Hand-over after the visit to the concrete block works, Tuesday.

They want a four-axis palletizing robot arm. It takes whole layers of blocks and kerbs off the line and stacks them, which two people with a hoist do now. Other building-material plants ask for the same, so count on 30 a year.

**The work.** It carries 1200 kg, gripper included, at up to 4360 mm from its turning centre to the gripper's axis. The load must hang level everywhere, or the layer slides off. It serves the half circle in front of it and turns the load a full turn either way. Speeds: 45 degrees a second for the whole arm, 30 for each of the two motions that raise and reach, 70 for the load. It should return to a place within 1 mm. Two shifts a day.

**The place.** Fork trucks fetch stacks from the front and both sides, through gates in the plant's own safety fence, so nothing else may stand around the stacks. A wall runs 2 m behind the turning centre. There is cement dust and splashed water: IP54. The concrete floor takes M24 anchors.

**What it meets.** Supply is 380 V three-phase, with air at 6 bar. Their grippers have twelve M16 screws on a 250 mm circle and a 160 mm spigot, 8 mm long and open in the middle. They need air and 24 V signals at that joint, however the load turns.

**Their people.** The plant has a 7 t crane, which must lift the robot in one piece, and fitters with ordinary hand tools. They grease it and want to change a worn joint themselves.

**Money.** We should build it for less than 150,000 euros, without the control cabinet. How and where the pieces are made is open.

The designer's answer:

**Keeping 1200 kg level, four metres out**

The payload weighs 11.8 kN. At 4.36 m it tips the base with 51 kN m, and its own arm comes on top. The load has to stay level while everything above the floor swings.

A gantry would carry this easily, but its columns stand where the fork trucks drive. So it is an arm on one foot. The next choice is where the drives sit. A motor at each joint is the simple layout, but an elbow drive of the size I need weighs about 490 kg (a 408 kg reducer and two 42 kg motors). On a 1.58 m arm that costs the shoulder 7.6 kN m before any load is lifted. A wrist drive would add to it, only to hold the load level.

I put both big drives on the shoulder line instead. One turns the lower arm. The other turns a crank, and a drive rod parallel to the arm passes its angle to the forearm. Two more rods, joined by a triangular lever at the elbow, tie the wrist to the turret, so the gripper stays level without a motor. Only the load's own rotation needs a drive out there.

The lower arm is 1580 mm between pivots and the forearm 2200. The shoulder stands 390 ahead of the turning centre, and the tool axis 270 beyond the wrist. A parallelogram must not fold flat, so the controller keeps arm and crank within 66 degrees of square. The links then span √(1580² + 2200² + 2·1580·2200·cos 24°) = 3700 mm, and 3700 + 390 + 270 = 4360.

The crank's length is a bargain with the wall. With the arm 50 degrees back, the elbow is 820 behind the turning centre, and the forearm's tail goes further. A crank of 1100 would bring the tail to 820 + 1100 + 98 = 2018 mm, into the wall. I take 805. The tail's outer corner then passes at 1.75 m.

**What the shoulder carries**

About the elbow, the payload makes 11.8 × 2.2 = 26 kN m. I estimate 10 more for forearm and wrist. At 66 degrees of skew the rod's lever shrinks to 805 × cos 66° = 327 mm, so it pulls 36 / 0.327 = 110 kN at rest. A start with the drive's full 50 kN m, less what speeds up the crank and its weight, adds about half, which makes some 165 kN. A counterweight on the crank's tail balances roughly the arm's own share and leaves the payload's 26 kN m to the drive.

The lower arm needs help too. A second weight giving 13 kN m would be 1.1 t on a 1.2 m lever, and would bring the robot close to the crane's 7 t. Two nested springs in a drum behind the shoulder do it for less than half that. Together they have about 140 N/mm. With the arm level they are squeezed 312 mm and pull 44 kN on a 299 mm lever, which is 13 kN m.

Each shoulder reducer is rated at 20 kN m at 15 rpm, which is about 27.5 at the axis's 5 rpm, and 50 for starting. Two 48 N m motors drive one gear: 2 × 48 × 189 × 58/22 × 0.8 = 38 kN m, so the reducer sets the limit. One 15 kW motor would do the same, but two of 7.5 kW have the same flange and shaft as the wrist motor, so one pinion serves all five. The cost aim settles that.

The turret's 70 N m motor stands beside the centre and drives through two idlers, so that cables can rise through the middle. The ratio is 90 × 60/20 = 270, which gives 15 kN m against the reducer's 12. In starting, 30 kN m brings the payload alone at full reach (22,800 kg m²) to speed in 0.6 s. A crossed-roller ring of 780 mm takes the tipping moment. The tool axis gets 19 × 200 × 0.8 = 3 kN m, against a reducer rated at 2.

**Iron, pins and hoses**

The arm's main pieces are hollow boxes with bearing bosses, up to two metres long. Welded from plate, each needs fixtures, many seams and the same boring afterwards. At 30 a year, sand-cast ductile iron shares one pattern over every robot, and cores leave the boxes hollow. This is the other choice that the cost aim makes. It asks for draft, even walls and core openings, so the forearm has two windows underneath, closed by sheet covers. Its root is 205 high and 250 wide with 15 mm walls. At rest, 30 kN m there gives about 38 MPa, against the 120 I allow for iron as cast. Starts add about half, and the stress at the windows' edges is still to be worked out. The counterweight is plain grey iron. All castings are drawn at their finished size, and their patterns add 4 to 6 mm wherever a face or bore is machined.

The linkage's nine pivots use pairs of tapered roller bearings, in three sizes. A ground spacer between the cones sets the preload: a fitter laps it to the measured bearings, then tightens the end screw, an M16, fully. Their pins are pre-hardened 42CrMo4. Gears are case-hardened 16MnCr5. Motors, reducers, slewing ring, bearings and seals are bought.

Fifteen lines rise through a tube of 100 mm bore on the turning axis. Five go on inside the lower arm, hang in clamped loops at elbow and wrist, and run inside the forearm. Air and signals pass a rotary union with a slip ring above the tool flange, and two rods turn its rotor with the flange, so the gripper's lines don't twist.

Assembly runs upward: base, turning reducer, ring, turret, gear case and balancer. Crank and lower arm are joined on the floor, with a roller bearing between them, and lowered between the turret's cheeks. The shoulder reducers then slide in from both sides. Forearm, lever, wrist and levelling rods follow. Thirteen nipples take the grease, and the encoders' battery comes out on its own hatch.

**Against the brief**

- Payload: to be tested. My sum over all weights asks up to 27.4 kN m of the lower arm's reducer, which is good for 27.5, so there is no margin: its life has to be worked out for the plant's cycle before release.
- Reach: met, 4360 mm.
- Level load: met by geometry, since each rod is as long as its link; how far the linkage gives under load is to be tested.
- Half circle and full turn of the load: met, 180 degrees each way, of which the end stops must leave at least 90, and 360 each way.
- Speeds: missed on paper for raising and reaching, to be tested for the rest. At 30 degrees a second and full torque a shoulder axis wants 18 kW from 15 kW of motors. The motors also run at 2000 to 2500 rpm, above the 1500 of their rating. The shoulder motors must give 9 kW each at 2500 rpm, which may cost the shared pinion. The other motors' torque at speed has to be checked on their makers' curves.
- Return within 1 mm: to be tested. Three meshes with 0.3 mm of play each give 0.9 / 120 / 90 × 4360 = 0.36 mm at full reach, before the reducer's own.
- Wall: met for the tail, 1.75 m, while the controller stops the arm 50 degrees back; missed for the arm, which only the controller keeps from turning into it. Fork truck access: met, on one foot 1190 mm square.
- IP54: to be tested. Two-shift life: missed on paper for the turret, to be tested for the rest. I estimate the turret at nine tenths of its fatigue limit, which is a factor of only 1.1. A break would drop arm and load, so its most stressed walls must grow until calculation shows at least 1.5 against fatigue; the crane leaves 698 kg for that, the stops, any heavier motors and the slings.
- Supply, air, signals and gripper joint: met, with 380 V motors, a rotary union for 10 bar, a slip ring for 30 V, and twelve M16 on 250 mm round a 160 mm recess, 10 deep.
- Anchors: twelve M24 fit, but their pull in an emergency stop isn't worked out, and the plant must tell us the floor's strength. Crane: 6302 kg as drawn, to be weighed again with the changes. Lifted by its foot, the robot also needs a sling plan that clears the motors and keeps it upright.
- Service with hand tools: to be tested on the first robot. A worn joint needs more, so spare bearings must come with a spacer ground for that joint, and a puller.
- Cost: not costed; quotes must be summed against the 150,000 euros. Cast structures and shared motors, pinions and bearings serve it.

Some weak spots stay open. Connector box, motor covers and counterweight may hide small shrinkage voids; first castings must be cut open, and the feeding changed where voids reach a thread or joint. Keyways are 0.02 mm clear a side, so perhaps one key in four needs fitting by hand. The seats for end stops are tapped but empty, and the controller alone limits travel. This last one I don't accept: a wall stands within reach, so buffered stops must catch turret, arm and crank at full speed and load, and keep the last two from folding flat. At 45 degrees a second the payload alone brings 22,800 × 0.785² / 2 = 7000 J to the turret's stop. The buffers' stroke and force, and the brackets and screws behind them, have to be worked out from such sums for all three.

These changes aren't in the model that follows, and release waits for all three, motors, turret and stops, and for the sum of the reducer's life.

design.py (build123d, millimetres) builds the pieces and their assembly, and ends with product, the parts list, where each made piece names the folder of its shop programs. Its other words: bodies: what moves as one, the first standing still; joins: how the copies of a body hold; joints: a tree, each at 0 in the pose drawn; loops: pins that close a linkage; couples: gears, screws, belts and cables; springs: their two ends; cables: drawn only; order: each copy with the way it comes from, and how far; show: about six seconds of the product at work; stands: false if it is held, hung or bolted down; mounted: what a wall, door or bench holds; yearly: how many are made in a year; spec: the ratings, loads, sizes and flows of such a product; drives: what moves each axis; tools: tool points with their payload. Part 1 of 5:

FILE: design.py
"""Four-axis parallel-link palletizing robot, 1200 kg payload, 4360 mm reach."""

import cmath
import math
from functools import cache
from typing import NamedTuple

from build123d import *


# ---------------------------------------------------------------- kinds of feature


class Eye(NamedTuple):
    """A circle that an outline runs round."""
    u: float
    v: float
    r: float


class Drill(NamedTuple):
    """A hole that enters at a point; with a pitch it is tapped to its depth, and a dowel's is reamed. For grease the drill goes on as a passage."""
    at: tuple
    way: tuple
    d: float
    depth: float
    pitch: float = 0
    sink: float = 0
    reamed: bool = False
    passage: float = 0

    @property
    def drill(self):
        return {(8, 1.25): 6.8, (12, 1.75): 10.2}.get((self.d, self.pitch), self.d - self.pitch) if self.pitch else self.d - self.reamed * (0.5 if self.d > 13 else 0.3)

    @property
    def drilled(self):
        """The drill's full diameter goes three pitches past a thread."""
        return self.passage or self.depth + 3 * self.pitch

    @property
    def to_tip(self):
        return self.drilled + self.drill / 2 / math.tan(math.radians(59))


class Seat(NamedTuple):
    """A fitted bore with a lead-in; floor is the bore that its shoulder runs in to (0: it has none), and is machined for a further length beyond."""
    at: tuple
    way: tuple
    d: float
    depth: float
    floor: float = 0
    beyond: float = 0


class Roller(NamedTuple):
    """An ISO 355 tapered roller bearing with the lip seal that closes its bore; shoulder, spacer and cage are the catalogue's abutments and the room that leaves the cage free."""
    bore: float
    outside: float
    width: float
    lip: float
    seal: float
    shoulder: float
    spacer: float
    cage: float

    @property
    def inset(self):
        return self.seal + 2


class Motor(NamedTuple):
    """A flange servo motor with brake and absolute encoder."""
    square: float
    pilot: float
    circle: float
    shaft: float
    shaft_length: float
    key: tuple
    length: float
    socket: float
    corner: tuple
    o_ring: float


# ---------------------------------------------------------------- sizes

X, Y, Z = (1, 0, 0), (0, 1, 0), (0, 0, 1)
NX, NY, NZ = (-1, 0, 0), (0, -1, 0), (0, 0, -1)
DRAFT = math.tan(math.radians(1.5))
LEAD = 1  # lead-in chamfers
SLIP = 0.04  # play on a diameter
P7, K5, M5, S6 = 0.05, 0.01, 0.03, 0.08  # interference of outer rings and bushes, of inner rings, and of caps
RUN = 0.5  # between the parts of a bought unit
DIAMOND_PLAY, R6 = 0.15, 0.03  # on a diamond pin's diameter: the play of its head and the interference of its shank
SHEET_CORNER, PLUG_THREAD, NIPPLE_THREAD, GAUGE_PIN = 10, (12, 1.5), (6, 1), 8
LOCKS = {12: (18, 1.1), 16: (24, 1.3), 20: (30, 1.5)}  # serrated safety washers: outside, thickness
PITCH = {3: 0.5, 4: 0.7, 5: 0.8, 6: 1, 8: 1.25, 10: 1.5, 12: 1.75, 16: 2, 20: 2.5, 24: 3}
CLEAR = {3: 3.4, 4: 4.5, 5: 5.5, 6: 6.6, 8: 9, 10: 11, 12: 13.5, 16: 17.5, 20: 22}
HEAD = {3: (5.5, 2.5), 4: (7, 3), 5: (8.5, 4), 6: (10, 5), 8: (13, 6), 10: (16, 8), 12: (18, 10), 16: (24, 14), 20: (30, 17)}  # ISO 4762: head, key

# Linkage, as (x, z)
SHOULDER = (390, 1390)
ARM, FOREARM, CRANK, WRIST_REACH = 1580, 2200, 805, 270
REAR_LINK, FRONT_LINK = (-525, 215), (465, 375)
ELBOW = (SHOULDER[0], SHOULDER[1] + ARM)
WRIST = (ELBOW[0] + FOREARM, ELBOW[1])
CRANK_PIN, TAIL_PIN = (SHOULDER[0] - CRANK, SHOULDER[1]), (ELBOW[0] - CRANK, ELBOW[1])
LEVEL_FOOT, LEVEL_HEAD = ((p[0] + REAR_LINK[0], p[1] + REAR_LINK[1]) for p in (SHOULDER, ELBOW))
UPPER_ROOT, UPPER_TIP = ((p[0] + FRONT_LINK[0], p[1] + FRONT_LINK[1]) for p in (ELBOW, WRIST))

# Pivots: bearings, and the faces of eyes, forks and lugs as (near y, far y)
LARGE, MEDIUM, SMALL = Roller(120, 180, 38, 150, 15, 164, 132, 7), Roller(80, 125, 29, 100, 12, 114, 90, 6), Roller(60, 95, 23, 75, 10, 86, 67, 4)  # 32024, 32016, 32012
ELBOW_EYE, WRIST_EYE, ROD_EYE, LEVER_EYE = (-155, 155), (-130, 130), (-240, -140), (245, 420)
LEVEL_EYE, UPPER_EYE = (510, 590), (180, 260)
ELBOW_FORK, WRIST_FORK, ROD_FORK = (-230, 230), (-223, 215), (-300, -80)
FORK_GAP, LINK_GAP, LUG = 5, 2, 68
TURRET_LUG = (LEVEL_EYE[1] + LINK_GAP, LEVEL_EYE[1] + LINK_GAP + LUG)
LEVER_LUG = (UPPER_EYE[1] + LINK_GAP, UPPER_EYE[1] + LINK_GAP + LUG)
LEVER_POST = (LEVEL_EYE[0] - LINK_GAP - LUG, LEVEL_EYE[0] - LINK_GAP)
WRIST_LUG = (UPPER_EYE[0] - LINK_GAP - LUG, UPPER_EYE[0] - LINK_GAP)
ELBOW_CAP, ROD_CAP, WRIST_CAP, LINK_CAP = 250, 192, 174, 138
CAP, CAP_FLOOR, LINK_HEAD, CAP_SPIGOT, PIN_FLOAT = 12, 36, 10, 8, 2
LINK_HUB, LINK_END = 90, 28  # the hub of a link's far cap, which bridges the pin's end under the full pull of its M16
SPACER_PLAY, SPACER_COLLAR = (1, 2), 4  # on the diameter: round the pin, and in the eye's shoulder

# Base
FOOT, FOOT_CORNER, FOOT_HEIGHT, FOOT_RELIEF = 595, 475, 58, 193
ANCHORS = [(455, 540), (550, 430), (545, 290)]
DUCT_FACE, DUCT_HALF, DUCT_TOP, BOX_BOTTOM = -535, 198, 235, 15
NECK, NECK_TOP, WAIST, BASE_MARK = 407, 620, (328, 378), -413
BOX_BACK, BOX_STEP, BOX_TOP, BOX_SHELF, BOX_WALL = -783, -612, 505, 390, 10
PANEL_X, PANEL_Z, PANEL_SIZE, PANEL = -733, 260, (364, 458), 4
POWER_SOCKETS, SIGNAL_SOCKET, AIR_INLET, DRAIN_OUTLET = [(-85, 130), (85, 130)], (0, 240), (130, 240), (-110, 70)  # (y, z)
SOCKET_CUT, SOCKET_HOLES = (112, 36, 3), (130, 32)  # size 24B bulkhead housing
BOARD_Z, BOARD_SIZE, BOARD_HOLES, BOARD, SPACER = 400, (120, 70), (110, 60), 1.6, 10
HATCH, HATCH_CUT, HATCH_HOLES = (156, 106), (126, 76, 5), (142, 92)
BOARD_CORNER, BOARD_DRILL, BOARD_PLUG, BOARD_CELL = 3, 3.2, (0, -25), (0, 18)

SWING_PAD, SWING_PILOT, SWING_SPIGOT, SWING_BORE, SHIM = 395, 160, 14, 116, 4.5
BASE_FLOOR, SWING_DRAIN, DRAIN_PORT = (344, SWING_PAD - SHIM), (0, 112), 12
RING_SEAT, RING_OUTSIDE, RING_RACE, RING_BORE, RING_HEIGHT = 540, 780, 676, 560, 70
DISC, RIB_END, DISC_FACES, LUG_FACE, DECK, DECK_BORE, DECK_PILOT = 518, 514, (628, 657), 566, 680, 220, 440
SWING_MODULE, SWING_TEETH, SWING_RATIO = 4, (60, 45, 20), 90  # centre gear, idlers, pinion; the reducer
IDLERS = [SWING_MODULE * (SWING_TEETH[0] + k * SWING_TEETH[1]) / 2 for k in (1, 3)]
SWING_OFFSET = IDLERS[1] + SWING_MODULE * (SWING_TEETH[1] + SWING_TEETH[2]) / 2
SWING_ANGLE = -105
CASE_BOTTOM, CASE_WELL, CASE_FLOOR, CASE_JOINT, LID_TOP, LID_BOSS, SWING_MOTOR_Z = 714, 715, 728, 780, 798, 832, 906
SWING_GEAR_Z, SWING_FACE, STUD_SEAT, STUD_END = 736, 36, 732, 30
IDLER_BEARING, IDLER_LIP, STUD_COVER = (40, 80, 30.2), 3, 6  # 3208
PINION_BEARING, PINION_BEARING_Z, PINION_SEAT_TOP, CIRCLIP = (60, 95, 18), 782, 806, (57, 2, 2.15)  # 6012, just above the pinion's teeth; DIN 471: groove, thickness, groove's width
CASE_FILL, CASE_DRAIN = (300, 70), (545, 0)
SWING_TUBE, WRIST_TUBE = (108, 4, 488, 50), (60, 4, 236, 16)  # outside, wall, length, length of the pilot
TUBE_FLANGE, FLANGE_RIM, TUBE_PILOT = 6, 8, 2  # the pilot is so much thicker than the tube
UNION_PLATE, AIR_THREAD, SOCKET_THREAD, AIR_UNION, TOOL_SOCKET = 100, (20, 1.5), (16, 1.5), (-13, 0), (17, 0)
SWIVEL, SWIVEL_FLANGE, SWIVEL_DISC, SWIVEL_PORTS, SWIVEL_MOUTH = (56, 66), 4, (48, -19, -5), (23, 49), 42  # on the wrist's tube; heights of its air and cable ports
DRIVER, DRIVERS = (10, 236), [(0, -18), (0, 18)]

# Axes 2 and 3, from the robot's middle plane outward
HUB_FACE, CHEEK_INNER, RING_FACE, CHEEK_FACE, COVER_JOINT, COVER_STEP, COVER_FACE = 340, 350, 440, 490, 600, 670, 750
CHEEK, CHEEK_RINGS, CHEEK_WALL, BOWL = 328, {-1: 382, 1: 354}, 28, 478
REDUCER, REDUCER_FLANGE, REDUCER_LENGTH, HUB_PILOT = 494, 570, 280, 150
MODULE, PINION_TEETH, SHOULDER_TEETH, WRIST_TEETH, GEAR_FACE = 3, 22, 58, 88, 34
SHOULDER_RATIO, WRIST_RATIO = 189, 50
MOTOR_OFFSET = MODULE * (PINION_TEETH + SHOULDER_TEETH) / 2
PINION_LENGTH, PINION_RECESS, MOTOR_COLLAR = 100, 19, 8
WASHER, SHAFT_WASHER, SWING_WASHER, GEAR_WASHER = 6, (41, 15), (51, 18), (62, 16)  # the rim of a stepped washer; outside and thickness
INPUT_SHAFT, INPUT_KEY, GEAR_HUB = 48, (14, 27.8), 20
SHOULDER_GEAR_Y = COVER_FACE - MOTOR_COLLAR - PINION_LENGTH + 2
HUB, ARM_FACE, CRANK_FACE, CRANK_PLATE, CRANK_FLOOR, CRANK_WALL = 450, -200, -206, -284, -306, 24
JOURNAL_PILOT, JOURNAL_WALL, RETAINER = (100, 30), 44, (198, 10)
CRANK_BEARING, CRANK_SEAL, CRANK_BEARING_Y, CRANK_SHOULDER = (180, 280, 46), (250, 280, 15), -227, 200  # NU 1036 C3: its rollers let arm and crank float apart
GROMMET_AT, GROMMET = (390, 1030), 76  # in the far cheek
SWING_MOTOR = Motor(220, 200, 235, 42, 110, (12, 24.3), 459, 187, (68, 0), 104.5)
ARM_MOTOR = Motor(180, 114.3, 200, 35, 79, (10, 20.8), 345, 170, (4, 40), 64)
WRIST_MOTOR = Motor(180, 114.3, 200, 35, 79, (10, 20.8), 234, 174, (52, 0), 64)
MOTOR_FLANGE, ENCODER, ENCODER_HEIGHT = 15, 88, 52

# Seals of the gear rooms: O-rings in the faces of reducers and motors, by their mean radius, and lip seals on the cable tubes
CORD, GROOVE, LIP, LIP_LEAD = 3, (4, 2.3), 1.5, (2.5, 7)  # a seal's free lip stands LIP inside its shaft, which enters by a 20 degree cone
SWING_O_RING, SHOULDER_O_RING, WRIST_O_RING = 228, 250.5, 143
SWING_TUBE_SEAL, WRIST_TUBE_SEAL = (SWING_TUBE[0], 130, 12), (WRIST_TUBE[0], 75, 8)

# Counterweight, elbow and wrist, from their pivots
WEIGHT_BACK, WEIGHT_TOP, WEIGHT_FACE, TAIL_PLATE = -1548, 358, -620, 30
WEIGHT_LAYERS = [-111 + 72 * k for k in range(7)]
FOREARM_JOINT, FOREARM_ROOT, FOREARM_POCKET = 267, 314, 293
FOREARM_WINDOWS, FOREARM_WALL, HOUSING_WALL, LEVER_WALL = (960, 1600), 15, 21, 14
WRIST_DECK, WRIST_PLATE, WRIST_JOINT, WRIST_MOTOR_Z, WRIST_PILOT, WRIST_SIDE = -147, -223, -269, -99, 276, -215
WRIST_FILL, WRIST_DRAIN, WRIST_EARTH = (350, 75), -344, (375, 0)
WRIST_ANGLE, WRIST_OFFSET = -85, MODULE * (PINION_TEETH + WRIST_TEETH) / 2
WRIST_GEAR_Z = WRIST_MOTOR_Z - MOTOR_COLLAR - PINION_LENGTH + 2
TOOL_JOINT, TOOL_FACE, TOOL, TOOL_RECESS, TOOL_CIRCLE = -360, -410, 304, 160, 250  # bolt circle and recess of ISO 9409-1-250, but with twelve M16

# Harness
POWER, WRIST_POWER, SIGNAL, HOSE, EARTH, TOOL_CABLE = 16, 14, 8, 12, 5, 9
ARM_LANES, CLAMP, CLAMP_LINE, CLAMP_BOLTS, CLAMP_POCKET = (-25, -10, 4, 16, 27), (30, 88, 65), 42, [(0, -38), (0, 38)], 6
ENTRY, ENTRY_PLUG, ENTRY_WINDOW, ENTRY_HOLES = (46, 116, 8), (26, 76, 8), (32, 82, 11), (32, 102)  # a clamping cable entry: its flange, its plug, the cored window and the screws
ARM_ENTRY, HOUSING_ENTRY, FOREARM_ENTRY, WRIST_CLAMP = (0, -92, 1290), (154, 76, -25), (2030, 0, 101), (300, WRIST_EYE[1] + FORK_GAP, 15)
CHEEK_LANES, CHEEK_CLAMP, CHEEK_LINE, CHEEK_BOLTS = (-4, 13, -22, 25), (30, 96, 34), 20, [(0, -40), (0, 40)]
CLAMP_PAD, CLAMP_INSERT, LID_EARTH, LUG_THICKNESS, TOOTHED_WASHER = 132, 20, (150, -70), 2, 0.7

# Balancer: along its own axis, from the trunnions
TRUNNION, BALANCER_Y, BALANCER_CRANK = (-515, 1402), 270, (-280, -106)
BALANCER_PIN = (SHOULDER[0] + BALANCER_CRANK[0], SHOULDER[1] + BALANCER_CRANK[1])
BALANCER_SPAN = math.dist(TRUNNION, BALANCER_PIN)
BALANCER_TILT = math.degrees(math.atan2(TRUNNION[1] - BALANCER_PIN[1], BALANCER_PIN[0] - TRUNNION[0]))
DRUM, DRUM_BACK, DRUM_SEAT, DRUM_NOSE, DRUM_BOSS, DRUM_COVER = 460, -600, 235, 300, 245, 20
PISTON_X, PISTON, ROD, BUSH, ROD_END, BALL, PILLAR, THRUST = -440, 30, 60, 68, 190, 44, 70, 3
DRUM_BORE, DRUM_BORE_END, PISTON_STRIP, WIPER, BUSH_PLAY = 410, -180, (1.5, 15), 5, 0.12  # pressed in, a bush's bore closes by 0.045
EYE_STUD, EYE_BOSS, ROD_FLATS = (27, 2, 90), 58, (55, 30, 8)  # the flats: across, long, from the end
PIN_LENGTH, GUIDE, BREATHER, SPRING_STEP, VENT, VENT_CIRCLE = 108, 100, (16, 1.5), 15, 20, 150
EYE_BEARING, EYE_BALL = (90, 36), 80  # GE 60 ES
SPRINGS = [(40, 400, 6.5), (30, 276, 9.5)]  # wire, outside, active coils
SPRING_FREE, SPRING_FITTED = 780, DRUM_SEAT - PISTON_X
PILLARS = (BALANCER_Y - DRUM_BOSS - THRUST - PILLAR, BALANCER_Y + DRUM_BOSS + THRUST + PILLAR)
CLEVIS = (BALANCER_Y - PIN_LENGTH / 2, BALANCER_Y + PIN_LENGTH / 2)


# ---------------------------------------------------------------- modelling aids


def spot(axis, u, v, level):
    return Vector({"X": (level, u, v), "Y": (u, level, v), "Z": (u, v, level)}[axis])


def polar(r, degrees):
    return r * math.cos(math.radians(degrees)), r * math.sin(math.radians(degrees))


def ring(count, r, start=0):
    return [polar(r, start + 360 * k / count) for k in range(count)]


def corners(width, height):
    return [(a * width / 2, b * height / 2) for a, b in ((1, 1), (-1, 1), (-1, -1), (1, -1))]


def rect(u0, u1, v0, v1, r=0):
    return [(u0, v0, r), (u1, v0, r), (u1, v1, r), (u0, v1, r)]


def contour(points, axis, level, inset=0):
    """A closed outline of straights and arcs through corners (u, v), rounded corners (u, v, radius) and Eyes."""
    if sum(a[0] * b[1] - a[1] * b[0] for a, b in zip(points, [*points[1:], points[0]])) < 0:
        points = points[::-1]
    ways = []
    for a, b in zip(points, [*points[1:], points[0]]):
        run = complex(b[0] - a[0], b[1] - a[1])
        step = getattr(a, "r", 0) - getattr(b, "r", 0)
        ways.append(run / abs(run) * cmath.exp(1j * math.asin(step / abs(run))))
    arcs = []
    for point, come, go in zip(points, [ways[-1], *ways], ways):
        turn, centre = cmath.phase(go / come), complex(*point[:2])
        if isinstance(point, Eye):
            turn, r = turn % math.tau, point.r
        else:
            r = math.copysign(point[2], turn) if len(point) > 2 and point[2] else inset
            centre += come * r * (1j - math.tan(turn / 2))
        rim = [centre - 1j * come * cmath.exp(1j * turn * part) * (r - inset) for part in (0, 0.5, 1)]
        arcs.append([spot(axis, p.real, p.imag, level) for p in rim])
    edges = []
    for arc, following in zip(arcs, [*arcs[1:], arcs[0]]):
        if (arc[0] - arc[2]).length > 1e-6:
            edges.append(Edge.make_three_point_arc(*arc))
        edges.append(Edge.make_line(arc[2], following[0]))
    return Wire(edges)


def slab(points, lo, hi, parting=None, edge=0, axis="Y", inset=0):
    """An outline extruded from lo to hi, drafted both ways from the parting, its end faces' edges rounded."""
    levels = [lo, hi] if parting is None or not lo < parting < hi else [lo, parting, hi]
    lean = [0 if parting is None else abs(level - parting) * DRAFT for level in levels]
    solid = Solid.make_loft([contour(points, axis, level, inset + by) for level, by in zip(levels, lean)], ruled=True)
    ends = [level for level in (lo, hi) if edge and level != parting]
    rims = [e for e in solid.edges() for level in ends if all(abs(getattr(e @ t, axis) - level) < 1e-4 for t in (0, 0.5, 1))]
    return solid.fillet(edge, rims) if rims else solid


def turned(profile, axis="Z", u=0, v=0):
    """A profile of (radius, level) or (radius, level, corner radius), revolved about an axis through (u, v)."""
    solid = Solid.revolve(Face(contour(profile, "Y", 0)), 360, Axis.Z)
    return Plane(spot(axis, u, v, 0), x_dir=spot(axis, 0, 1, 0), z_dir=spot(axis, 0, 0, 1)).location * solid


def boss(u, v, d, lo, hi, parting=None, edge=0, axis="Y"):
    """A round boss from lo to hi, drafted from the parting."""
    side = [(d / 2 - (0 if parting is None else abs(level - parting) * DRAFT), level, edge * (level != parting)) for level in (lo, hi)]
    crown = [(d / 2, parting)] if parting is not None and lo < parting < hi else []
    return turned([(0, lo), side[0], *crown, side[1], (0, hi)], axis, u, v)


def beam(rows, r, axis, wall=0):
    """A box girder lofted along an axis through rows (level, low, high, near y, far y), drafted from y = 0 or its own middle."""
    sections = []
    for level, low, high, near, far in rows:
        low, high, near, far = low + wall, high - wall, near + wall, far - wall
        mid = 0 if near < -100 and far > 100 else (near + far) / 2
        a, b = (mid - near) * DRAFT, (far - mid) * DRAFT
        rim = [(low, mid, 0), (low + a, near, r), (high - a, near, r), (high, mid, 0), (high - b, far, r), (low + b, far, r)]
        sections.append(contour(rim if axis == "Z" else [(y, z, k) for z, y, k in rim], axis, level))
    return Solid.make_loft(sections, ruled=True)


def into(at, way):
    """The place of a screw, pin or tool whose -z points along way."""
    return Plane(at, z_dir=-Vector(way)).location


def tapped(size, depth, way, points):
    return [Drill(tuple(p), way, size, depth, PITCH[size]) for p in points]


def through(size, depth, way, points, sink=0):
    return [Drill(tuple(p), way, CLEAR[size], depth, 0, sink) for p in points]


def reamed(d, depth, way, points):
    return [Drill(tuple(p), way, d, depth, reamed=True) for p in points]


def plug_hole(at, way, depth):
    """A gear room's fill or drain."""
    return Drill(at, way, PLUG_THREAD[0], depth, PLUG_THREAD[1])


def gauge_hole(at, way):
    """A zero mark. A two-pin setting gauge drops into those of an axis's two links when the axis stands at zero."""
    return Drill(at, way, GAUGE_PIN, 14, reamed=True)


def grease_hole(x, y, z, outside, inside, degrees):
    """A nipple's thread in the rim of an eye that lies along y, and its passage to the bore."""
    (u, v), (a, b) = polar(outside / 2, degrees), polar(-1, degrees)
    return Drill((x + u, y, z + v), (round(a, 6), 0, round(b, 6)), NIPPLE_THREAD[0], 8, NIPPLE_THREAD[1], passage=(outside - inside) / 2 + 1)


def on(axis, level, points, about=(0, 0)):
    return [tuple(spot(axis, about[0] + u, about[1] + v, level)) for u, v in points]


def cutters(features):
    """The room that holes and seats take."""
    tools = []
    for f in features:
        if isinstance(f, Seat):
            r = f.d / 2
            shoulder = [(f.floor / 2, f.depth), (f.floor / 2, f.depth + f.beyond)] if f.beyond else []
            side = [(r + LEAD, -1), (r + LEAD, 0), (r, LEAD), (r, f.depth), *shoulder, (0, f.depth + f.beyond)]
        else:
            r, core = f.d / 2, f.drill / 2
            side = [(f.sink / 2, -1), (f.sink / 2, 0), (r, f.sink / 2 - r)] if f.sink else [(r, -1)]
            side += [(r, f.depth), *([(core, f.depth)] if core < r else []), *([(core, f.drilled)] if f.pitch else []), (0, f.to_tip)]
        tools.append(into(f.at, f.way) * turned([(0, 1), *((r, -depth) for r, depth in side)]))
    return tools


def machined(body, room, features):
    """A casting: its outer body, less the cored room, less its seats and holes."""
    with BuildPart() as piece:
        add(body)
        for core in room:
            add(core, mode=Mode.SUBTRACT)
        add(cutters([f for f in features if isinstance(f, Seat)]), mode=Mode.SUBTRACT)
        add(cutters([f for f in features if isinstance(f, Drill)]), mode=Mode.SUBTRACT)
    return piece.part


def bearing_seats(roller, x, z, faces):
    """Both cup seats of an eye, back to back on a shoulder, whose bore centres the cones' spacer."""
    depth = roller.inset + roller.width
    return [Seat((x, y, z), way, roller.outside - P7, depth, roller.shoulder, (faces[1] - faces[0]) / 2 - depth + 1) for y, way in zip(faces, (Y, NY))]


def fork_seats(roller, x, z, fork, eye):
    return [Seat((x, y, z), way, roller.lip, abs(y - e) - FORK_GAP + 3) for y, e, way in zip(fork, eye, (Y, NY))]


def cap_bolts(roller):
    return ring(4, roller.lip / 2 + 20, 45)


def cap_threads(roller, x, z, fork):
    """A pivot is held to its fork's far ear alone."""
    return tapped(8, 18, NY, on("Y", fork[1], cap_bolts(roller), (x, z)))


def lug_seat(x, z, faces):
    return Seat((x, faces[0], z), Y, SMALL.bore, faces[1] - faces[0] + 3)


def entry_window(place):
    return place * slab(rect(-ENTRY_WINDOW[0] / 2, ENTRY_WINDOW[0] / 2, -ENTRY_WINDOW[1] / 2, ENTRY_WINDOW[1] / 2, ENTRY_WINDOW[2]), -CHEEK_WALL - 1, 1, axis="Z")


def entry_pad(place, margin=4):
    x, y = ENTRY[0] / 2 + margin, ENTRY[1] / 2 + margin
    return place * slab(rect(-x, x, -y, y, margin + 4), -CHEEK_WALL, 0, axis="Z")


def entry_threads(place):
    return tapped(5, 10, tuple(-Plane(place).z_dir), [(place * Pos(*p)).position for p in corners(*ENTRY_HOLES)])


def slot_faces(eye):
    return eye[0] - FORK_GAP, eye[1] + FORK_GAP


# ---------------------------------------------------------------- bolt patterns

RING_OUTER_BOLTS, RING_INNER_BOLTS = ring(20, 366, 9), ring(16, 305, 11.25)
SWING_OUTPUT_BOLTS, SWING_CASE_BOLTS, SWING_GEAR_BOLTS = ring(16, 150), ring(16, 245), ring(6, 80)
CASE_FOOT_BOLTS = ring(6, 122, 30)
LID_BOLTS = [polar(140, 180), *((x, side * y) for x, y in (polar(140, 125), (60, 135.5), (220, 122.5), (380, 109)) for side in (1, -1))]
LID_DOWELS = [(140, 129), (300, -116)]
SWING_TUBE_BOLTS, WRIST_TUBE_BOLTS, UNION_BOLTS = ring(4, 65, 45), ring(4, 41, 45), ring(4, 42.5, 45)
SWING_OUTPUT_DOWEL, SWING_CASE_DOWEL, CASE_DOWEL = polar(150, 11.25), polar(245, 11.25), (125, 0)
REDUCER_DOWEL, HUB_DOWEL, WRIST_CASE_DOWEL, TOOL_DOWEL = (266, 0), (0, 170), (155, 0), (100, 0)
REDUCER_BOLTS, HUB_BOLTS, COVER_BOLTS, JOURNAL_BOLTS = ring(18, 266, 10), ring(18, 170), ring(9, 271), ring(8, 68)
WEIGHT_BOLTS = [(x, WEIGHT_LAYERS[k]) for x in (-1470, -1190) for k in (1, 3, 5)]
WEIGHT_DOWELS = [(-1330, WEIGHT_LAYERS[k]) for k in (1, 5)]
FOREARM_BOLTS, FOREARM_LOWER_BOLTS = ([(y, z) for y in (-104, -52, 0, 52, 104)] for z in (257, 4))  # M20 where the load pulls; M16, clear of the girder, where it presses
FOREARM_DOWELS = [(y, 136) for y in (-133, 133)]
WRIST_CASE_BOLTS, WRIST_GEAR_BOLTS, TOOL_BOLTS = ring(12, 155, 15), ring(6, 56), ring(12, 64, 15)
BOX_BOLTS, DUCT = [(y, z) for y in (-130, 130) for z in (48, 218)], rect(-150, 150, 64, 200, 20)
PANEL_BOLTS = [(y, z) for y in (-173, 173) for z in (-220, -73, 73, 220)]
PIN_BOLTS, DRUM_BOLTS = ring(3, 44, 180), ring(12, 217.5, 15)
WINDOW_BOLTS, WINDOW_COVER = corners(110, 100), (134, 124, 3)
ARM_WAY_OUT, HOUSING_WAY_IN, FOREARM_WAY_OUT = Pos(*ARM_ENTRY), Pos(*HOUSING_ENTRY) * Rot(0, 180, 0), Pos(*FOREARM_ENTRY)

# ---------------------------------------------------------------- base

RING_GREASE = [Drill((*polar(NECK - 1, a), RING_SEAT + 40), (*polar(-1, a), 0), NIPPLE_THREAD[0], 8, NIPPLE_THREAD[1], passage=NECK - RING_OUTSIDE / 2 + 1) for a in (45, 135)]  # onto the ring's grease groove
BASE_FEATURES = [
    Seat((0, 0, RING_SEAT + 80), NZ, RING_OUTSIDE + SLIP, 80, 690),
    Seat((0, 0, BASE_FLOOR[1]), NZ, SWING_PILOT, 52),
    *tapped(16, 32, NZ, on("Z", RING_SEAT, RING_OUTER_BOLTS)),
    *tapped(16, 30, NZ, on("Z", BASE_FLOOR[1], SWING_OUTPUT_BOLTS)),
    *reamed(16, 22, NZ, on("Z", BASE_FLOOR[1], [SWING_OUTPUT_DOWEL])),
    Drill((*SWING_DRAIN, BASE_FLOOR[0]), Z, AIR_THREAD[0], 14, AIR_THREAD[1], passage=BASE_FLOOR[1] - BASE_FLOOR[0] + 1),
    *RING_GREASE,
    gauge_hole((BASE_MARK, 0, WAIST[0]), X),
    *(h for side in (1, -1) for h in tapped(24, 40, (-side, 0, 0), on("X", side * FOOT, [(-380, 29), (380, 29)]))),  # for four hoist rings, which lift the whole robot
    *tapped(16, 24, NX, on("X", 612, [(y, 84) for y in (-90, -30, 30, 90)])),  # for the limit stop
    *tapped(10, 22, X, on("X", DUCT_FACE, BOX_BOLTS)),
    *(Drill((a * x, b * y, FOOT_HEIGHT), NZ, 25, FOOT_HEIGHT) for x, y in ANCHORS for a, b in corners(2, 2)),
]


@cache
def base_body():
    side = [(FOOT, FOOT_CORNER, 20), (FOOT_CORNER, FOOT, 20), (-FOOT_CORNER, FOOT, 20), (-FOOT, FOOT_CORNER, 20), (-FOOT, DUCT_HALF + 8, 8), (DUCT_FACE + 15, DUCT_HALF + 8)]
    with BuildPart() as base:
        add(slab([*side, *((p[0], -p[1], *p[2:]) for p in side[::-1])], 0, FOOT_HEIGHT, 0, 4, "Z"))
        add(turned([(0, 40), (582, 40), (582, FOOT_HEIGHT), (550, FOOT_HEIGHT, 45), (413, 282, 8), (411, WAIST[0], 4), (352, WAIST[0], 14), (352, WAIST[1], 14),
                    (NECK + 2, WAIST[1], 5), (NECK - 2, NECK_TOP), (0, NECK_TOP)]))
        add(slab(rect(-FOOT, DUCT_FACE + 15, -DUCT_HALF - 8, DUCT_HALF + 8), 0, DUCT_TOP, axis="Z"), mode=Mode.SUBTRACT)
        gusset = slab([(380, 45), (745, 45), (743, 60), (415, 280), (380, 280)], -30, 30) & slab(rect(370, 760, -22, 22), 40, 290, 40, axis="Z")
        gusset = gusset.fillet(10, gusset.edges().sort_by(SortBy.LENGTH)[-2:])
        with PolarLocations(0, 4, 45):
            add(gusset)
        add(slab(rect(380, 602, -DUCT_HALF, DUCT_HALF, 10), 24, 185, 24, 6, "Z"))  # seat for a bolt-on limit stop
        add(slab(rect(-120, 120, 54, 114, 10), 590, 612, 590, 3, "X"))
        add(slab(rect(-DUCT_HALF, DUCT_HALF, BOX_BOTTOM, DUCT_TOP, 8), DUCT_FACE, -330, axis="X"))  # cable duct
        add(slab(rect(BASE_MARK, -340, -30, 30, 5), WAIST[0] - 10, WAIST[0] + 10, axis="Z"))  # zero mark
    return base.part


@cache
def base_room():
    # The hollows under and over the reducer's floor, the duct and the reliefs under the foot
    return [
        turned([(0, -1), (512, -1), (512, 62, 20), (384, 268, 20), (322, 296, 20), (318, BASE_FLOOR[0], 20), (0, BASE_FLOOR[0])]),
        turned([(0, BASE_FLOOR[1]), (205, BASE_FLOOR[1]), (215, 378, 8), (302, 378, 30), (372, 440, 30), (372, 470, 15), (345, 490, 10), (345, NECK_TOP + 1), (0, NECK_TOP + 1)]),
        slab(DUCT, DUCT_FACE - 1, -300, axis="X"),
        slab(rect(-168, 168, 62, 157, 15), 380, 572, axis="X"),
        slab(rect(-FOOT_RELIEF, FOOT_RELIEF, -FOOT - 1, FOOT + 1), -1, 6, axis="Z"),
    ]


def make_base():
    return machined(base_body(), base_room(), BASE_FEATURES)


BOX_FEATURES = [*through(10, 16, NX, on("X", DUCT_FACE, BOX_BOLTS)), *tapped(6, 14, X, on("X", PANEL_X, PANEL_BOLTS, (0, PANEL_Z)))]


@cache
def box_body():
    with BuildPart() as box:
        add(slab(rect(-DUCT_HALF - 4, DUCT_HALF + 4, BOX_BOTTOM - 4, BOX_TOP + 4, 14), BOX_BACK, BOX_STEP, BOX_STEP, 2, "X"))
        add(slab(rect(-DUCT_HALF - 4, DUCT_HALF + 4, BOX_BOTTOM - 4, BOX_SHELF, 14), BOX_STEP, DUCT_FACE, BOX_STEP, axis="X"))
        add(slab(rect(-164, 164, DUCT_TOP + 7, BOX_SHELF + 30, 10), BOX_STEP, DUCT_FACE + 1, DUCT_FACE + 1, axis="X"), mode=Mode.SUBTRACT)  # channel between the side walls
        for side in (1, -1):  # guard posts
            add(slab(rect(side * 111, side * 161, BOX_TOP - 8, 598, 8), -692, BOX_STEP, BOX_STEP, 4, "X"))
    return box.part


@cache
def box_room():
    # The recess for the socket panel, its ledge, the room behind it and the way into the base
    half, low, high = DUCT_HALF - BOX_WALL, BOX_BOTTOM + BOX_WALL, BOX_TOP - BOX_WALL
    ledge = [(-half + 26, 36, 6), (half - 26, 36, 6), (half - 26, high - 12, 6), (-half + 26, high - 12, 6)]
    return [
        slab(rect(-half, half, low, high, 11), BOX_BACK - 1, PANEL_X, axis="X"),
        slab(ledge, PANEL_X - 1, PANEL_X + 30, axis="X"),
        slab(rect(-half, half, low, high, 8), PANEL_X + 24, BOX_STEP - BOX_WALL, edge=6, axis="X"),
        slab(rect(-half, half, low, DUCT_TOP - 2, 8), BOX_STEP - 30, DUCT_FACE - 16, axis="X"),
        slab(DUCT, DUCT_FACE - 20, DUCT_FACE + 1, axis="X"),
    ]


def make_connector_box():
    with BuildPart() as box:
        add(box_body())
        for core in box_room():
            add(core, mode=Mode.SUBTRACT)
        add(cutters(BOX_FEATURES), mode=Mode.SUBTRACT)
    return box.part


SOCKETS = [(y, z - PANEL_Z) for y, z in (*POWER_SOCKETS, SIGNAL_SOCKET)]
SOCKET_BOLTS = [(y + u, z + v) for y, z in SOCKETS for u, v in corners(*SOCKET_HOLES)]
HATCH_AT = (0, BOARD_Z - PANEL_Z)
HATCH_BOLTS = [(u, v + HATCH_AT[1]) for u, v in corners(*HATCH_HOLES)]
HATCH_THREADS = tapped(3, PANEL + 3, NZ, on("Z", PANEL, corners(*BOARD_HOLES)))
EARTH_STUD, AIR_HOLE, DRAIN_HOLE = ((u, z - PANEL_Z) for u, z in ((-130, SIGNAL_SOCKET[1]), AIR_INLET, DRAIN_OUTLET))
PANEL_THREADS = [*(h for size, points in ((4, SOCKET_BOLTS + HATCH_BOLTS), (6, [EARTH_STUD])) for h in tapped(size, PANEL + 3, NZ, on("Z", PANEL, points))),
                 *(Drill((*hole, PANEL), NZ, AIR_THREAD[0], PANEL + 4, AIR_THREAD[1]) for hole in (AIR_HOLE, DRAIN_HOLE))]


SHIM_RIM, SHIM_HOLES = 400, [(0, 0, SWING_PILOT + 1), (*SWING_DRAIN, DRAIN_PORT), *((*p, CLEAR[16]) for p in (*SWING_OUTPUT_BOLTS, SWING_OUTPUT_DOWEL))]


def make_swing_shim():  # ground to the measured heights, so that reducer and slewing ring meet the turret within 0.02
    with BuildPart() as shim:
        with BuildSketch():
            Circle(SHIM_RIM / 2)
            for u, v, d in SHIM_HOLES:
                with Locations((u, v)):
                    Circle(d / 2, mode=Mode.SUBTRACT)
        extrude(amount=SHIM)
    return shim.part


def make_socket_panel():
    with BuildPart() as panel:
        with BuildSketch():
            RectangleRounded(*PANEL_SIZE, SHEET_CORNER)
            with Locations(*SOCKETS):
                RectangleRounded(*SOCKET_CUT, mode=Mode.SUBTRACT)
            with Locations(HATCH_AT):
                RectangleRounded(*HATCH_CUT, mode=Mode.SUBTRACT)
            with Locations(*PANEL_BOLTS):
                Circle(CLEAR[6] / 2, mode=Mode.SUBTRACT)
        extrude(amount=PANEL)
        add(cutters(PANEL_THREADS), mode=Mode.SUBTRACT)
    return panel.part


def make_battery_hatch():  # it carries the board out, so that the cell is changed with the panel shut
    with BuildPart() as hatch:
        with BuildSketch():
            RectangleRounded(*HATCH, SHEET_CORNER / 2)
            with Locations(*corners(*HATCH_HOLES)):
                Circle(CLEAR[4] / 2, mode=Mode.SUBTRACT)
        extrude(amount=PANEL)
        add(cutters(HATCH_THREADS), mode=Mode.SUBTRACT)
    return hatch.part


def make_battery_board():
    with BuildPart() as board:
        with BuildSketch():
            RectangleRounded(*BOARD_SIZE, BOARD_CORNER)
            with Locations(*corners(*BOARD_HOLES)):
                Circle(BOARD_DRILL / 2, mode=Mode.SUBTRACT)
            with Locations(BOARD_CELL), Locations((-23.25, 6), (23.25, -6)):  # the cell holder's rivets
                Circle(1.3, mode=Mode.SUBTRACT)
        extrude(amount=BOARD)
    return board.part


# ---------------------------------------------------------------- turret

CHEEK_BACK = SHOULDER[0] - CHEEK
CHEEK_OUTLINE = [(CHEEK_BACK, 788), (240, 808, 500), (440, 935, 700), (622, 1108, 100), Eye(*SHOULDER, CHEEK)]
BOWL_ROWS = [(800, 78, BOWL), (830, 245, 490), (892, 366, 518), (1009, 505, 573), (1092, 590, 612)]  # z, end of the flat side, front
BOWL_FLOOR, BOWL_BACK, BOWL_RIBS = DECK - 3, 60, [22.5 * k for k in range(-3, 4)]  # floor, back wall and ribs lead the tipping moment to the slewing ring
HEEL_TAIL, HEEL_TOE, HEEL_SIDE, HEEL_TOP = -30, 170, 390, 860
HEEL_RADII, HEEL_BLENDS = (354, 372), (80, 25, 100)  # of its inside, at the deck and at the top; behind, inside and in front
RIM_BLEND, RIM_WALL, POCKET_CORNER = 100, 45, 150  # the round corner of a cheek's pocket tapers its back wall
LEDGE_RAMP, LEDGE_TURN = (745, 800), 25  # the ledge under a cheek runs out at its back corner
PILLAR_OUTLINE = [Eye(*TRUNNION, 85), (-600, 924, 60), (-466, 672), (-466, 640), (-345, 640), (-345, 995, 20), (-415, 1005, 50), (-430, 1240, 200)]
STAND_OUTLINE = [(-592, 1000), (-592, 926), (-460, 676), (-460, 645), (-350, 645), (-350, 1000)]
CHEEK_CLAMP_PLACE = Pos(CHEEK_BACK - 4, -CHEEK_INNER, 1010) * Rot(0, 0, math.degrees(math.atan(DRAFT))) * Plane((0, -17, 0), x_dir=NY, z_dir=NX).location  # on the near cheek's back
TURRET_FEATURES = [
    Seat((0, 0, NECK_TOP), Z, DECK_PILOT, 14, DECK_BORE),
    Seat((0, 0, DECK), NZ, DECK_BORE, 50),
    *(Seat((SHOULDER[0], side * CHEEK_FACE, SHOULDER[1]), (0, -side, 0), REDUCER, 54) for side in (-1, 1)),
    *(Seat((TRUNNION[0], y, TRUNNION[1]), way, ROD, PILLAR + 3) for y, way in zip(PILLARS, (Y, NY))),
    lug_seat(*LEVEL_FOOT, TURRET_LUG),
    *through(20, DECK - NECK_TOP, NZ, on("Z", DECK, RING_INNER_BOLTS)),
    *through(16, DECK - NECK_TOP, NZ, on("Z", DECK, SWING_CASE_BOLTS)),
    *tapped(10, 24, NZ, on("Z", DECK, ring(6, 122, 30 + SWING_ANGLE))),
    *(h for side in (-1, 1) for h in tapped(16, 32, (0, -side, 0), on("Y", side * CHEEK_FACE, REDUCER_BOLTS, SHOULDER))),
    *(h for y, way in zip(PILLARS, (Y, NY)) for h in tapped(8, 18, way, on("Y", y, PIN_BOLTS, TRUNNION))),
    *tapped(6, 14, tuple(-Plane(CHEEK_CLAMP_PLACE).z_dir), [(CHEEK_CLAMP_PLACE * Pos(*p)).position for p in CHEEK_BOLTS]),
    *reamed(16, 22, Z, on("Z", NECK_TOP, [SWING_CASE_DOWEL])),
    *reamed(10, 14, NZ, on("Z", DECK, [polar(CASE_DOWEL[0], SWING_ANGLE)])),
    *(h for side in (-1, 1) for h in reamed(16, 22, (0, -side, 0), on("Y", side * CHEEK_FACE, [(-side * REDUCER_DOWEL[0], 0)], SHOULDER))),
    # Zero marks, threads for three eyebolts, and threads for the limit cams and stops
    gauge_hole((-RIB_END, 0, 608), X),
    *(gauge_hole((SHOULDER[0], side * 465, SHOULDER[1] + 338), NZ) for side in (-1, 1)),
    *tapped(20, 24, NZ, [*((SHOULDER[0], side * 406, SHOULDER[1] + CHEEK_RINGS[side] + 10) for side in (-1, 1)), (TRUNNION[0], PILLARS[0] + PILLAR / 2, TRUNNION[1] + 85)]),
    *tapped(12, 24, Z, on("Z", LUG_FACE, [polar(482, a) for a in (-34, -9, 9, 34)])),
    *(h for side in (-1, 1) for h in (*tapped(12, 20, NZ, [(30, side * 393, 1560)]), *tapped(12, 18, (-0.944, 0, 0.33), [(SHOULDER[0] + CHEEK_RINGS[side] - 11, side * 393, 1251)]))),
]

def bowl(wall, back):
    """The turret's front, which swells from a half cylinder to the full width of the cheeks."""
    sections = []
    for z, flat, front in BOWL_ROWS:
        z, half = z + bool(wall) * (z > 1090) * 4, BOWL - 5 - wall
        rim = [Vector(back, -half, z), Vector(max(flat - wall / 2, back + 16), -half, z), Vector(front - wall * 1.1, 0, z)]
        rim += [Vector(p.X, half, z) for p in rim[1::-1]]
        sections.append(Wire([Edge.make_line(*rim[:2]), Edge.make_three_point_arc(*rim[1:4]), Edge.make_line(*rim[3:]), Edge.make_line(rim[4], rim[0])]))
    stem = Solid.extrude(Face(sections[0]), (0, 0, (BOWL_FLOOR if wall else DISC_FACES[0] + 10) - BOWL_ROWS[0][0]))
    return Solid.make_loft(sections).fuse(stem)


def cheek(side):
    """One cheek: its plate, the ring round the reducer, the seats for bolt-on limit stops and the zero marks."""
    def across(points, lo, hi, edge):
        return slab(points, *sorted((side * lo, side * hi)), side * lo, edge)

    sx, sz = SHOULDER
    with BuildPart() as piece:
        add(across([(CHEEK_BACK - 4, 788), *CHEEK_OUTLINE[1:-1], Eye(sx, sz, CHEEK + 4)], CHEEK_INNER, CHEEK_FACE, 6))
        add(across([Eye(sx, sz, CHEEK_RINGS[side]), (250, 1010), (560, 1040, 60)], CHEEK_INNER, RING_FACE, 6) & slab(rect(CHEEK_BACK - 1, 900, 900, 1900), -CHEEK_FACE, CHEEK_FACE))
        add(across([(sx + CHEEK_RINGS[side] + x, z, 4) for x, z in ((-88, 1198), (-26, 1208), (4, 1294), (-31, 1316), (-64, 1300))], CHEEK_INNER + 8, RING_FACE - 12, 2))
        add(across([(-18, 1560, 4), (66, 1350, 4), (84, 1470, 4), (110, 1560, 4)], CHEEK_INNER + 8, RING_FACE - 12, 2))
        add(across(rect(sx - 20, sx + 20, sz + 335, sz + CHEEK_RINGS[side] + 10, 4), CHEEK_INNER + 30, RING_FACE - 8, 2))
        add(across(rect(sx - 26, sx + 26, sz + 310, sz + 338, 4), RING_FACE - 10, CHEEK_FACE - 4, 2))
    return piece.part


def heel(side):  # it spreads the foot of a cheek's back wall along the slewing ring, outside the screws' heads
    (behind, inside, front), (foot, top), low = HEEL_BLENDS, HEEL_RADII, DISC_FACES[1] - 5
    toe, rim = HEEL_TOE + front, foot - inside
    profile = [(HEEL_TAIL, low), (CHEEK_BACK, DECK + 12, behind), (CHEEK_BACK, HEEL_TOP), (CHEEK_BACK + BOWL_BACK - 5, HEEL_TOP), (HEEL_TOE, BOWL_FLOOR - 1, front), (toe, BOWL_FLOOR - 1), (toe, low)]
    return slab(profile, *sorted((0, side * HEEL_SIDE))) & turned([(rim, low), (rim, DECK), (foot, DECK, inside), (top, HEEL_TOP + 1), (BOWL, HEEL_TOP + 1), (BOWL, low)])


def rim_blend(side):  # the bowl's rim sweeps up into the cheek's front wall
    z, front = BOWL_ROWS[-1][0], sum(BOWL_ROWS[-1][1:]) / 2
    low, top, toe = z - 12, z + RIM_BLEND + 2, CHEEK_INNER - RIM_BLEND - 2
    end = SHOULDER[0] + math.sqrt((CHEEK_RINGS[side] - 2) ** 2 - (SHOULDER[1] - top) ** 2)
    wall = slab([(front - CHEEK_WALL - 5, low), (front - 12, low), (front, z), (end, top), (end - RIM_WALL, top), (front - CHEEK_WALL, z)], -CHEEK_FACE, CHEEK_FACE)
    sweep = [(CHEEK_INNER + 12, low), (toe, low), (toe, z), (CHEEK_INNER, z, RIM_BLEND), (CHEEK_INNER, top), (CHEEK_INNER + 12, top)]
    return wall & slab([(side * y, *rest) for y, *rest in sweep], 0, end + 1, axis="X")


def ledge_ramp(side):
    (low, high), flat = LEDGE_RAMP, BOWL - 5
    ramp = slab([(side * y, z) for y, z in ((flat - 40, low), (flat, low), (CHEEK_FACE - 2, high), (flat - 40, high))], -40, 100, axis="X")
    turn = Pos(CHEEK_BACK, side * flat) * Rot(0, 0, -side * LEDGE_TURN) * Pos(0, -side * flat)
    return turn * ramp & slab(rect(CHEEK_BACK, 200, low, high), -CHEEK_FACE, CHEEK_FACE)


@cache
def turret_blends():
    return [blend(side) for blend in (heel, rim_blend) for side in (-1, 1)]


@cache
def turret_body():
    far_wall = PILLARS[1] - PILLAR + 6
    with BuildPart() as turret:
        add(turned([(0, NECK_TOP), (336, NECK_TOP), (340, DISC_FACES[0]), (DISC, DISC_FACES[0], 3), (DISC, DISC_FACES[1], 4), (346, DISC_FACES[1], 6), (336, DECK), (0, DECK)]))
        rib = slab([(NECK + 8, 618), (470, 593), (RIB_END, 593), (RIB_END, 640), (NECK + 8, 640)], -14, 14)
        with PolarLocations(0, 16):
            add(rib)
        for angle, half in ((-34, 17), (0, 100), (34, 17)):  # lugs for bolt-on limit cams
            add(Rot(0, 0, angle) * slab(rect(450, DISC - 4 - half / 20, -half, half, 5), LUG_FACE, DISC_FACES[0] + 5, DISC_FACES[0] + 5, axis="Z"))
        add(bowl(0, CHEEK_BACK))
        for side in (-1, 1):
            add(cheek(side))
            add(ledge_ramp(side))
        add(turret_blends())
        # Balancer stand: two pillars, the torsion box between them, and the wall that ties it to the far cheek and bears the levelling lug
        for y in (PILLARS[0], PILLARS[1] - PILLAR):
            add(slab(PILLAR_OUTLINE, y, y + PILLAR, y + PILLAR / 2, 5))
        add(slab(STAND_OUTLINE, PILLARS[0] + 30, PILLARS[1] - 30))
        add(slab(rect(-470, 70, 330, PILLARS[1] - 8, 20), DISC_FACES[0] + 3, DISC_FACES[1] - 3, axis="Z"))
        add(slab([(-440, 640), (58, 640), (58, 1470, 20), (-260, 1470, 40), (-330, 1250, 80), (-470, 1250)], far_wall, far_wall + 28))
        add(slab(rect(30, 92, 645, 1230, 8), 445, far_wall + 20))
        add(slab([(-256, 1440, 10), (-6, 1440, 10), Eye(*LEVEL_FOOT, 71)], *TURRET_LUG, TURRET_LUG[0] + LUG / 2, 4))
        add(slab(rect(-240, -20, 1415, 1462, 8), far_wall + 10, TURRET_LUG[1] - 14))
        add(slab([(-556, 835, 6), (-530, 784, 6), (-478, 784, 6), (-492, 843, 6)], PILLARS[0] - 10, PILLARS[0] + 30, PILLARS[0] + 30, 3))  # clamp pads
        add(slab(rect(-455, -411, -170, -110, 8), 650, 777, 650, 4, "Z"))
        for back, top in ((-420, 674), (-275, 702)):
            add(slab(rect(back, -222, -292, -240, 8), 650, top, 650, 4, "Z"))
        add(slab(rect(-456, -434, 790, 1235, 8), PILLARS[0] - 8, PILLARS[0] + 10, PILLARS[0] + 10, 3))  # bead on the near pillar
        add(slab([(PILLARS[0] + 10, 650), (PILLARS[0] + 10, 712), (PILLARS[0], 702), (PILLARS[0], 680, 16), (PILLARS[0] - 30, 680, 5), (PILLARS[0] - 30, 650)], -455, -340, axis="X"))  # its foot
    return turret.part


@cache
def turret_room():
    # The bowl between the cheeks, the pockets in them and the hollow of the balancer's stand
    hub = boss(0, 0, 700, 600, DECK, axis="Z")
    ribs = [Rot(0, 0, a) * slab([(338, 670), (338, 690), (470, 900), (560, 900), (560, 670)], -13, 13) for a in BOWL_RIBS]
    room = [bowl(CHEEK_WALL, CHEEK_BACK + BOWL_BACK) - [hub, *ribs, *turret_blends()],
            slab(rect(0, CHEEK_BACK + BOWL_BACK + 40, BOWL_FLOOR, 1130, 30), -CHEEK_INNER + 2, CHEEK_INNER - 2, edge=24) - [hub, *turret_blends()],
            slab([(x, z, 34) for x, z in (*STAND_OUTLINE[:2], (-444, 645), *STAND_OUTLINE[4:])], PILLARS[0] + PILLAR, PILLARS[1] - PILLAR, inset=24),
            slab(rect(BALANCER_Y - 70, BALANCER_Y + 70, 770, 900, 40), -600, -470, axis="X"), boss(*GROMMET_AT, GROMMET, RING_FACE, CHEEK_FACE + 1)]
    for side in (-1, 1):
        def span(lo, hi):
            return sorted((side * lo, side * hi))

        seat = boss(*SHOULDER, 586, *span(RING_FACE, CHEEK_FACE))
        upper = [(CHEEK_BACK, 900, POCKET_CORNER), (400, 950, 100), *CHEEK_OUTLINE[-2:]]
        room += [slab(upper, *span(CHEEK_INNER - 3, CHEEK_FACE - CHEEK_WALL), inset=CHEEK_WALL) - [seat, *turret_blends()],
                 boss(*SHOULDER, 2 * (CHEEK_RINGS[side] - CHEEK_WALL - 2), *span(CHEEK_INNER - 1, RING_FACE - 25)) & slab(rect(CHEEK_BACK + CHEEK_WALL - 6, 900, 900, 1900), -CHEEK_FACE, CHEEK_FACE) - turret_blends()]
    return room


def make_turret():
    return machined(turret_body(), turret_room(), TURRET_FEATURES)


CASE_OUTLINE = [Eye(0, 0, 151), Eye(IDLERS[1], 0, 119), (497, -72, 15), Eye(SWING_OFFSET, 0, 72), (497, 72, 15), Eye(IDLERS[1], 0, 119)]
CASE_FEATURES = [
    *(Seat((x, 0, STUD_SEAT), NZ, STUD_END, STUD_SEAT - CASE_BOTTOM + 3) for x in IDLERS),
    *through(10, CASE_WELL - DECK, NZ, on("Z", CASE_WELL, CASE_FOOT_BOLTS)),
    *tapped(8, CASE_JOINT - CASE_BOTTOM - 30, NZ, on("Z", CASE_JOINT, LID_BOLTS)),
    *reamed(8, 16, NZ, on("Z", CASE_JOINT, LID_DOWELS)),
    *reamed(10, 14, Z, on("Z", DECK, [CASE_DOWEL])),
    plug_hole((*CASE_DRAIN, CASE_BOTTOM), Z, CASE_FLOOR - CASE_BOTTOM + 3),
]


@cache
def case_body():
    with BuildPart() as case:
        add(slab(CASE_OUTLINE, CASE_BOTTOM, CASE_JOINT, CASE_JOINT, 5, "Z"))
        add(boss(0, 0, 284, DECK, CASE_BOTTOM + 10, CASE_BOTTOM + 10, axis="Z"))
        add(turned([(0, DECK - 8), (DECK_BORE / 2 - SLIP / 2 - LEAD, DECK - 8), (DECK_BORE / 2 - SLIP / 2, DECK - 8 + LEAD), (DECK_BORE / 2 - SLIP / 2, DECK + 1), (0, DECK + 1)]))
    return case.part


@cache
def case_room():
    # The gear room with the studs' pads, and the well for the foot screws
    pads = [boss(x, 0, 58, CASE_BOTTOM, STUD_SEAT, axis="Z") for x in IDLERS]
    return [slab(CASE_OUTLINE, CASE_FLOOR, CASE_JOINT + 1, axis="Z", inset=20) - pads, boss(0, 0, 261, CASE_WELL, CASE_FLOOR + 1, axis="Z"), boss(0, 0, 196, DECK - 9, CASE_WELL + 1, axis="Z")]


def make_gear_case():
    return machined(case_body(), case_room(), CASE_FEATURES)


LID_FEATURES = [
    Seat((SWING_OFFSET, 0, SWING_MOTOR_Z), NZ, SWING_MOTOR.pilot, 7, 170),
    Seat((SWING_OFFSET, 0, PINION_SEAT_TOP), NZ, PINION_BEARING[1] + SLIP / 2, PINION_SEAT_TOP - CASE_JOINT + 3),
    Seat((0, 0, LID_BOSS), NZ, SWING_TUBE[0] + TUBE_PILOT, LID_BOSS - CASE_JOINT + 3),
    *(Seat((x, 0, CASE_JOINT), Z, STUD_END, LID_TOP - CASE_JOINT + 3) for x in IDLERS),
    *through(8, LID_TOP - CASE_JOINT, NZ, on("Z", LID_TOP, LID_BOLTS)),
    *reamed(8, LID_TOP - CASE_JOINT + 2, NZ, on("Z", LID_TOP, LID_DOWELS)),
    *tapped(12, 26, NZ, on("Z", SWING_MOTOR_Z, ring(4, SWING_MOTOR.circle / 2, 45), (SWING_OFFSET, 0))),
    *tapped(6, 14, NZ, on("Z", LID_BOSS, SWING_TUBE_BOLTS)),
    *tapped(6, 10, NZ, on("Z", LID_TOP, [LID_EARTH])),
    plug_hole((*CASE_FILL, LID_TOP), NZ, LID_TOP - CASE_JOINT + 3),
]


@cache
def lid_body():
    half = SWING_MOTOR.square / 2
    with BuildPart() as lid:
        add(slab(CASE_OUTLINE, CASE_JOINT, LID_TOP, CASE_JOINT, 3, "Z"))
        add(turned([(0, CASE_JOINT + 5), (118, CASE_JOINT + 5), (116, 812, 4), (92, 814, 4), (90, LID_BOSS), (0, LID_BOSS)]))
        add(turned([(0, CASE_JOINT + 5), (70, CASE_JOINT + 5), (72, 850, 10), (104, 864, 6), (104, 890), (0, 890)], "Z", SWING_OFFSET))  # motor pedestal
        for angle in (-157.5, -135, -112.5, 112.5, 135, 157.5):  # its ribs
            add(Pos(SWING_OFFSET, 0) * Rot(0, 0, angle) * slab([(60, CASE_JOINT + 5), (84, CASE_JOINT + 5), (114, 850), (114, 890), (60, 890)], -6, 6))
        for angle in (-90, 90):
            add(Pos(SWING_OFFSET, 0) * Rot(0, 0, angle) * slab([(60, 815), (69, 815), (107, 862), (107, 890), (60, 890)], -6, 6))
        add(slab(rect(SWING_OFFSET - half, SWING_OFFSET + half, -half, half, 12), 885, SWING_MOTOR_Z, axis="Z"))
    return lid.part


@cache
def lid_room():
    return [turned([(0, PINION_SEAT_TOP), (53, PINION_SEAT_TOP), (53, 862, 14), (85, 878, 8), (85, SWING_MOTOR_Z + 1), (0, SWING_MOTOR_Z + 1)], "Z", SWING_OFFSET)]


def make_gear_case_lid():
    return machined(lid_body(), lid_room(), LID_FEATURES)


COVER_HEIGHT, COVER_RIM = COVER_FACE - COVER_JOINT, COVER_STEP - COVER_JOINT
COVER_PLUGS = [polar(REDUCER_FLANGE / 2 + 1, a) for a in (90, 270)]
COVER_FEATURES = [
    Seat((0, 0, 0), Z, REDUCER, 24, 466),
    *(Seat((x, 0, COVER_HEIGHT), NZ, ARM_MOTOR.pilot, 36) for x in (-MOTOR_OFFSET, MOTOR_OFFSET)),
    *through(8, COVER_RIM, NZ, on("Z", COVER_RIM, COVER_BOLTS), sink=18),
    *(h for x in (-MOTOR_OFFSET, MOTOR_OFFSET) for h in tapped(12, 19, NZ, on("Z", COVER_HEIGHT, ring(4, ARM_MOTOR.circle / 2, 45), (x, 0)))),
    *(plug_hole((u, v, COVER_RIM - 28), (0, -math.copysign(1, v), 0), 59) for u, v in COVER_PLUGS),
]


@cache
def cover_body():
    r = REDUCER_FLANGE / 2 + 1
    return turned([(0, 0), (r + 1, 0), (r - 1, COVER_RIM, 4), (257, COVER_RIM, 3), (255, COVER_HEIGHT - 20, 4), (247, COVER_HEIGHT - 19, 2), (245, COVER_HEIGHT, 4), (0, COVER_HEIGHT)])


@cache
def cover_room():
    return [turned([(0, -1), (234, -1), (229, COVER_HEIGHT - 33, 15), (0, COVER_HEIGHT - 33)])]


def make_motor_cover():
    return machined(cover_body(), cover_room(), COVER_FEATURES)


# ---------------------------------------------------------------- lower arm, crank and counterweight

ARM_ROWS = [(0, -200, 218, -190, 300), (200, -110, 222, -190, 285), (326, -64, 203, -190, 255), (441, -52, 172, -190, 220), (560, -52, 160, -190, 190),
            (875, -52, 160, -190, 190), (1254, -50, 163, *ELBOW_FORK), (1390, -50, 162, *ELBOW_FORK), (1440, -58, 152, *ELBOW_FORK), (1490, -82, 140, *ELBOW_FORK), (ARM, -118, 122, *ELBOW_FORK)]
ARM_WALL, ARM_WINDOWS = 18, (564, 1134)
NOTCH_WALLS, HAND_HOLE, SLOT_END = (40, ARM_WALL), (120, 84, 36), 36  # the lower notch carries the arm's bending round the clamp's hand hole; the cable slot's ends are round
ARM_FEATURES = [
    Seat((0, HUB_FACE, 0), NY, HUB_PILOT, 58),
    Seat((0, ARM_FACE, 0), Y, JOURNAL_PILOT[0], JOURNAL_WALL + 3),
    *fork_seats(LARGE, 0, ARM, ELBOW_FORK, ELBOW_EYE),
    Seat((BALANCER_CRANK[0], CLEVIS[0], BALANCER_CRANK[1]), Y, ROD, PIN_LENGTH + 3),
    *tapped(20, 36, NY, on("Y", HUB_FACE, HUB_BOLTS)),
    *tapped(16, 30, Y, on("Y", ARM_FACE, JOURNAL_BOLTS)),
    *tapped(8, 18, Y, on("Y", CLEVIS[0], PIN_BOLTS, BALANCER_CRANK)),
    *tapped(6, 13, X, [(CLAMP_PAD, y, ARM_WINDOWS[0]) for _, y in CLAMP_BOLTS]),
    *cap_threads(LARGE, 0, ARM, ELBOW_FORK),
    *entry_threads(ARM_WAY_OUT),
    *reamed(16, 22, NY, on("Y", HUB_FACE, [HUB_DOWEL])),
    # Zero mark, threads for two eyebolts, and threads for the striker
    gauge_hole((0, 320, 222), NZ),
    *tapped(20, 32, NZ, [(0, side * 195, ARM + 126) for side in (-1, 1)]),
    *tapped(12, 14, NZ, [(x, -235, 466) for x in (22, 56)]),
]
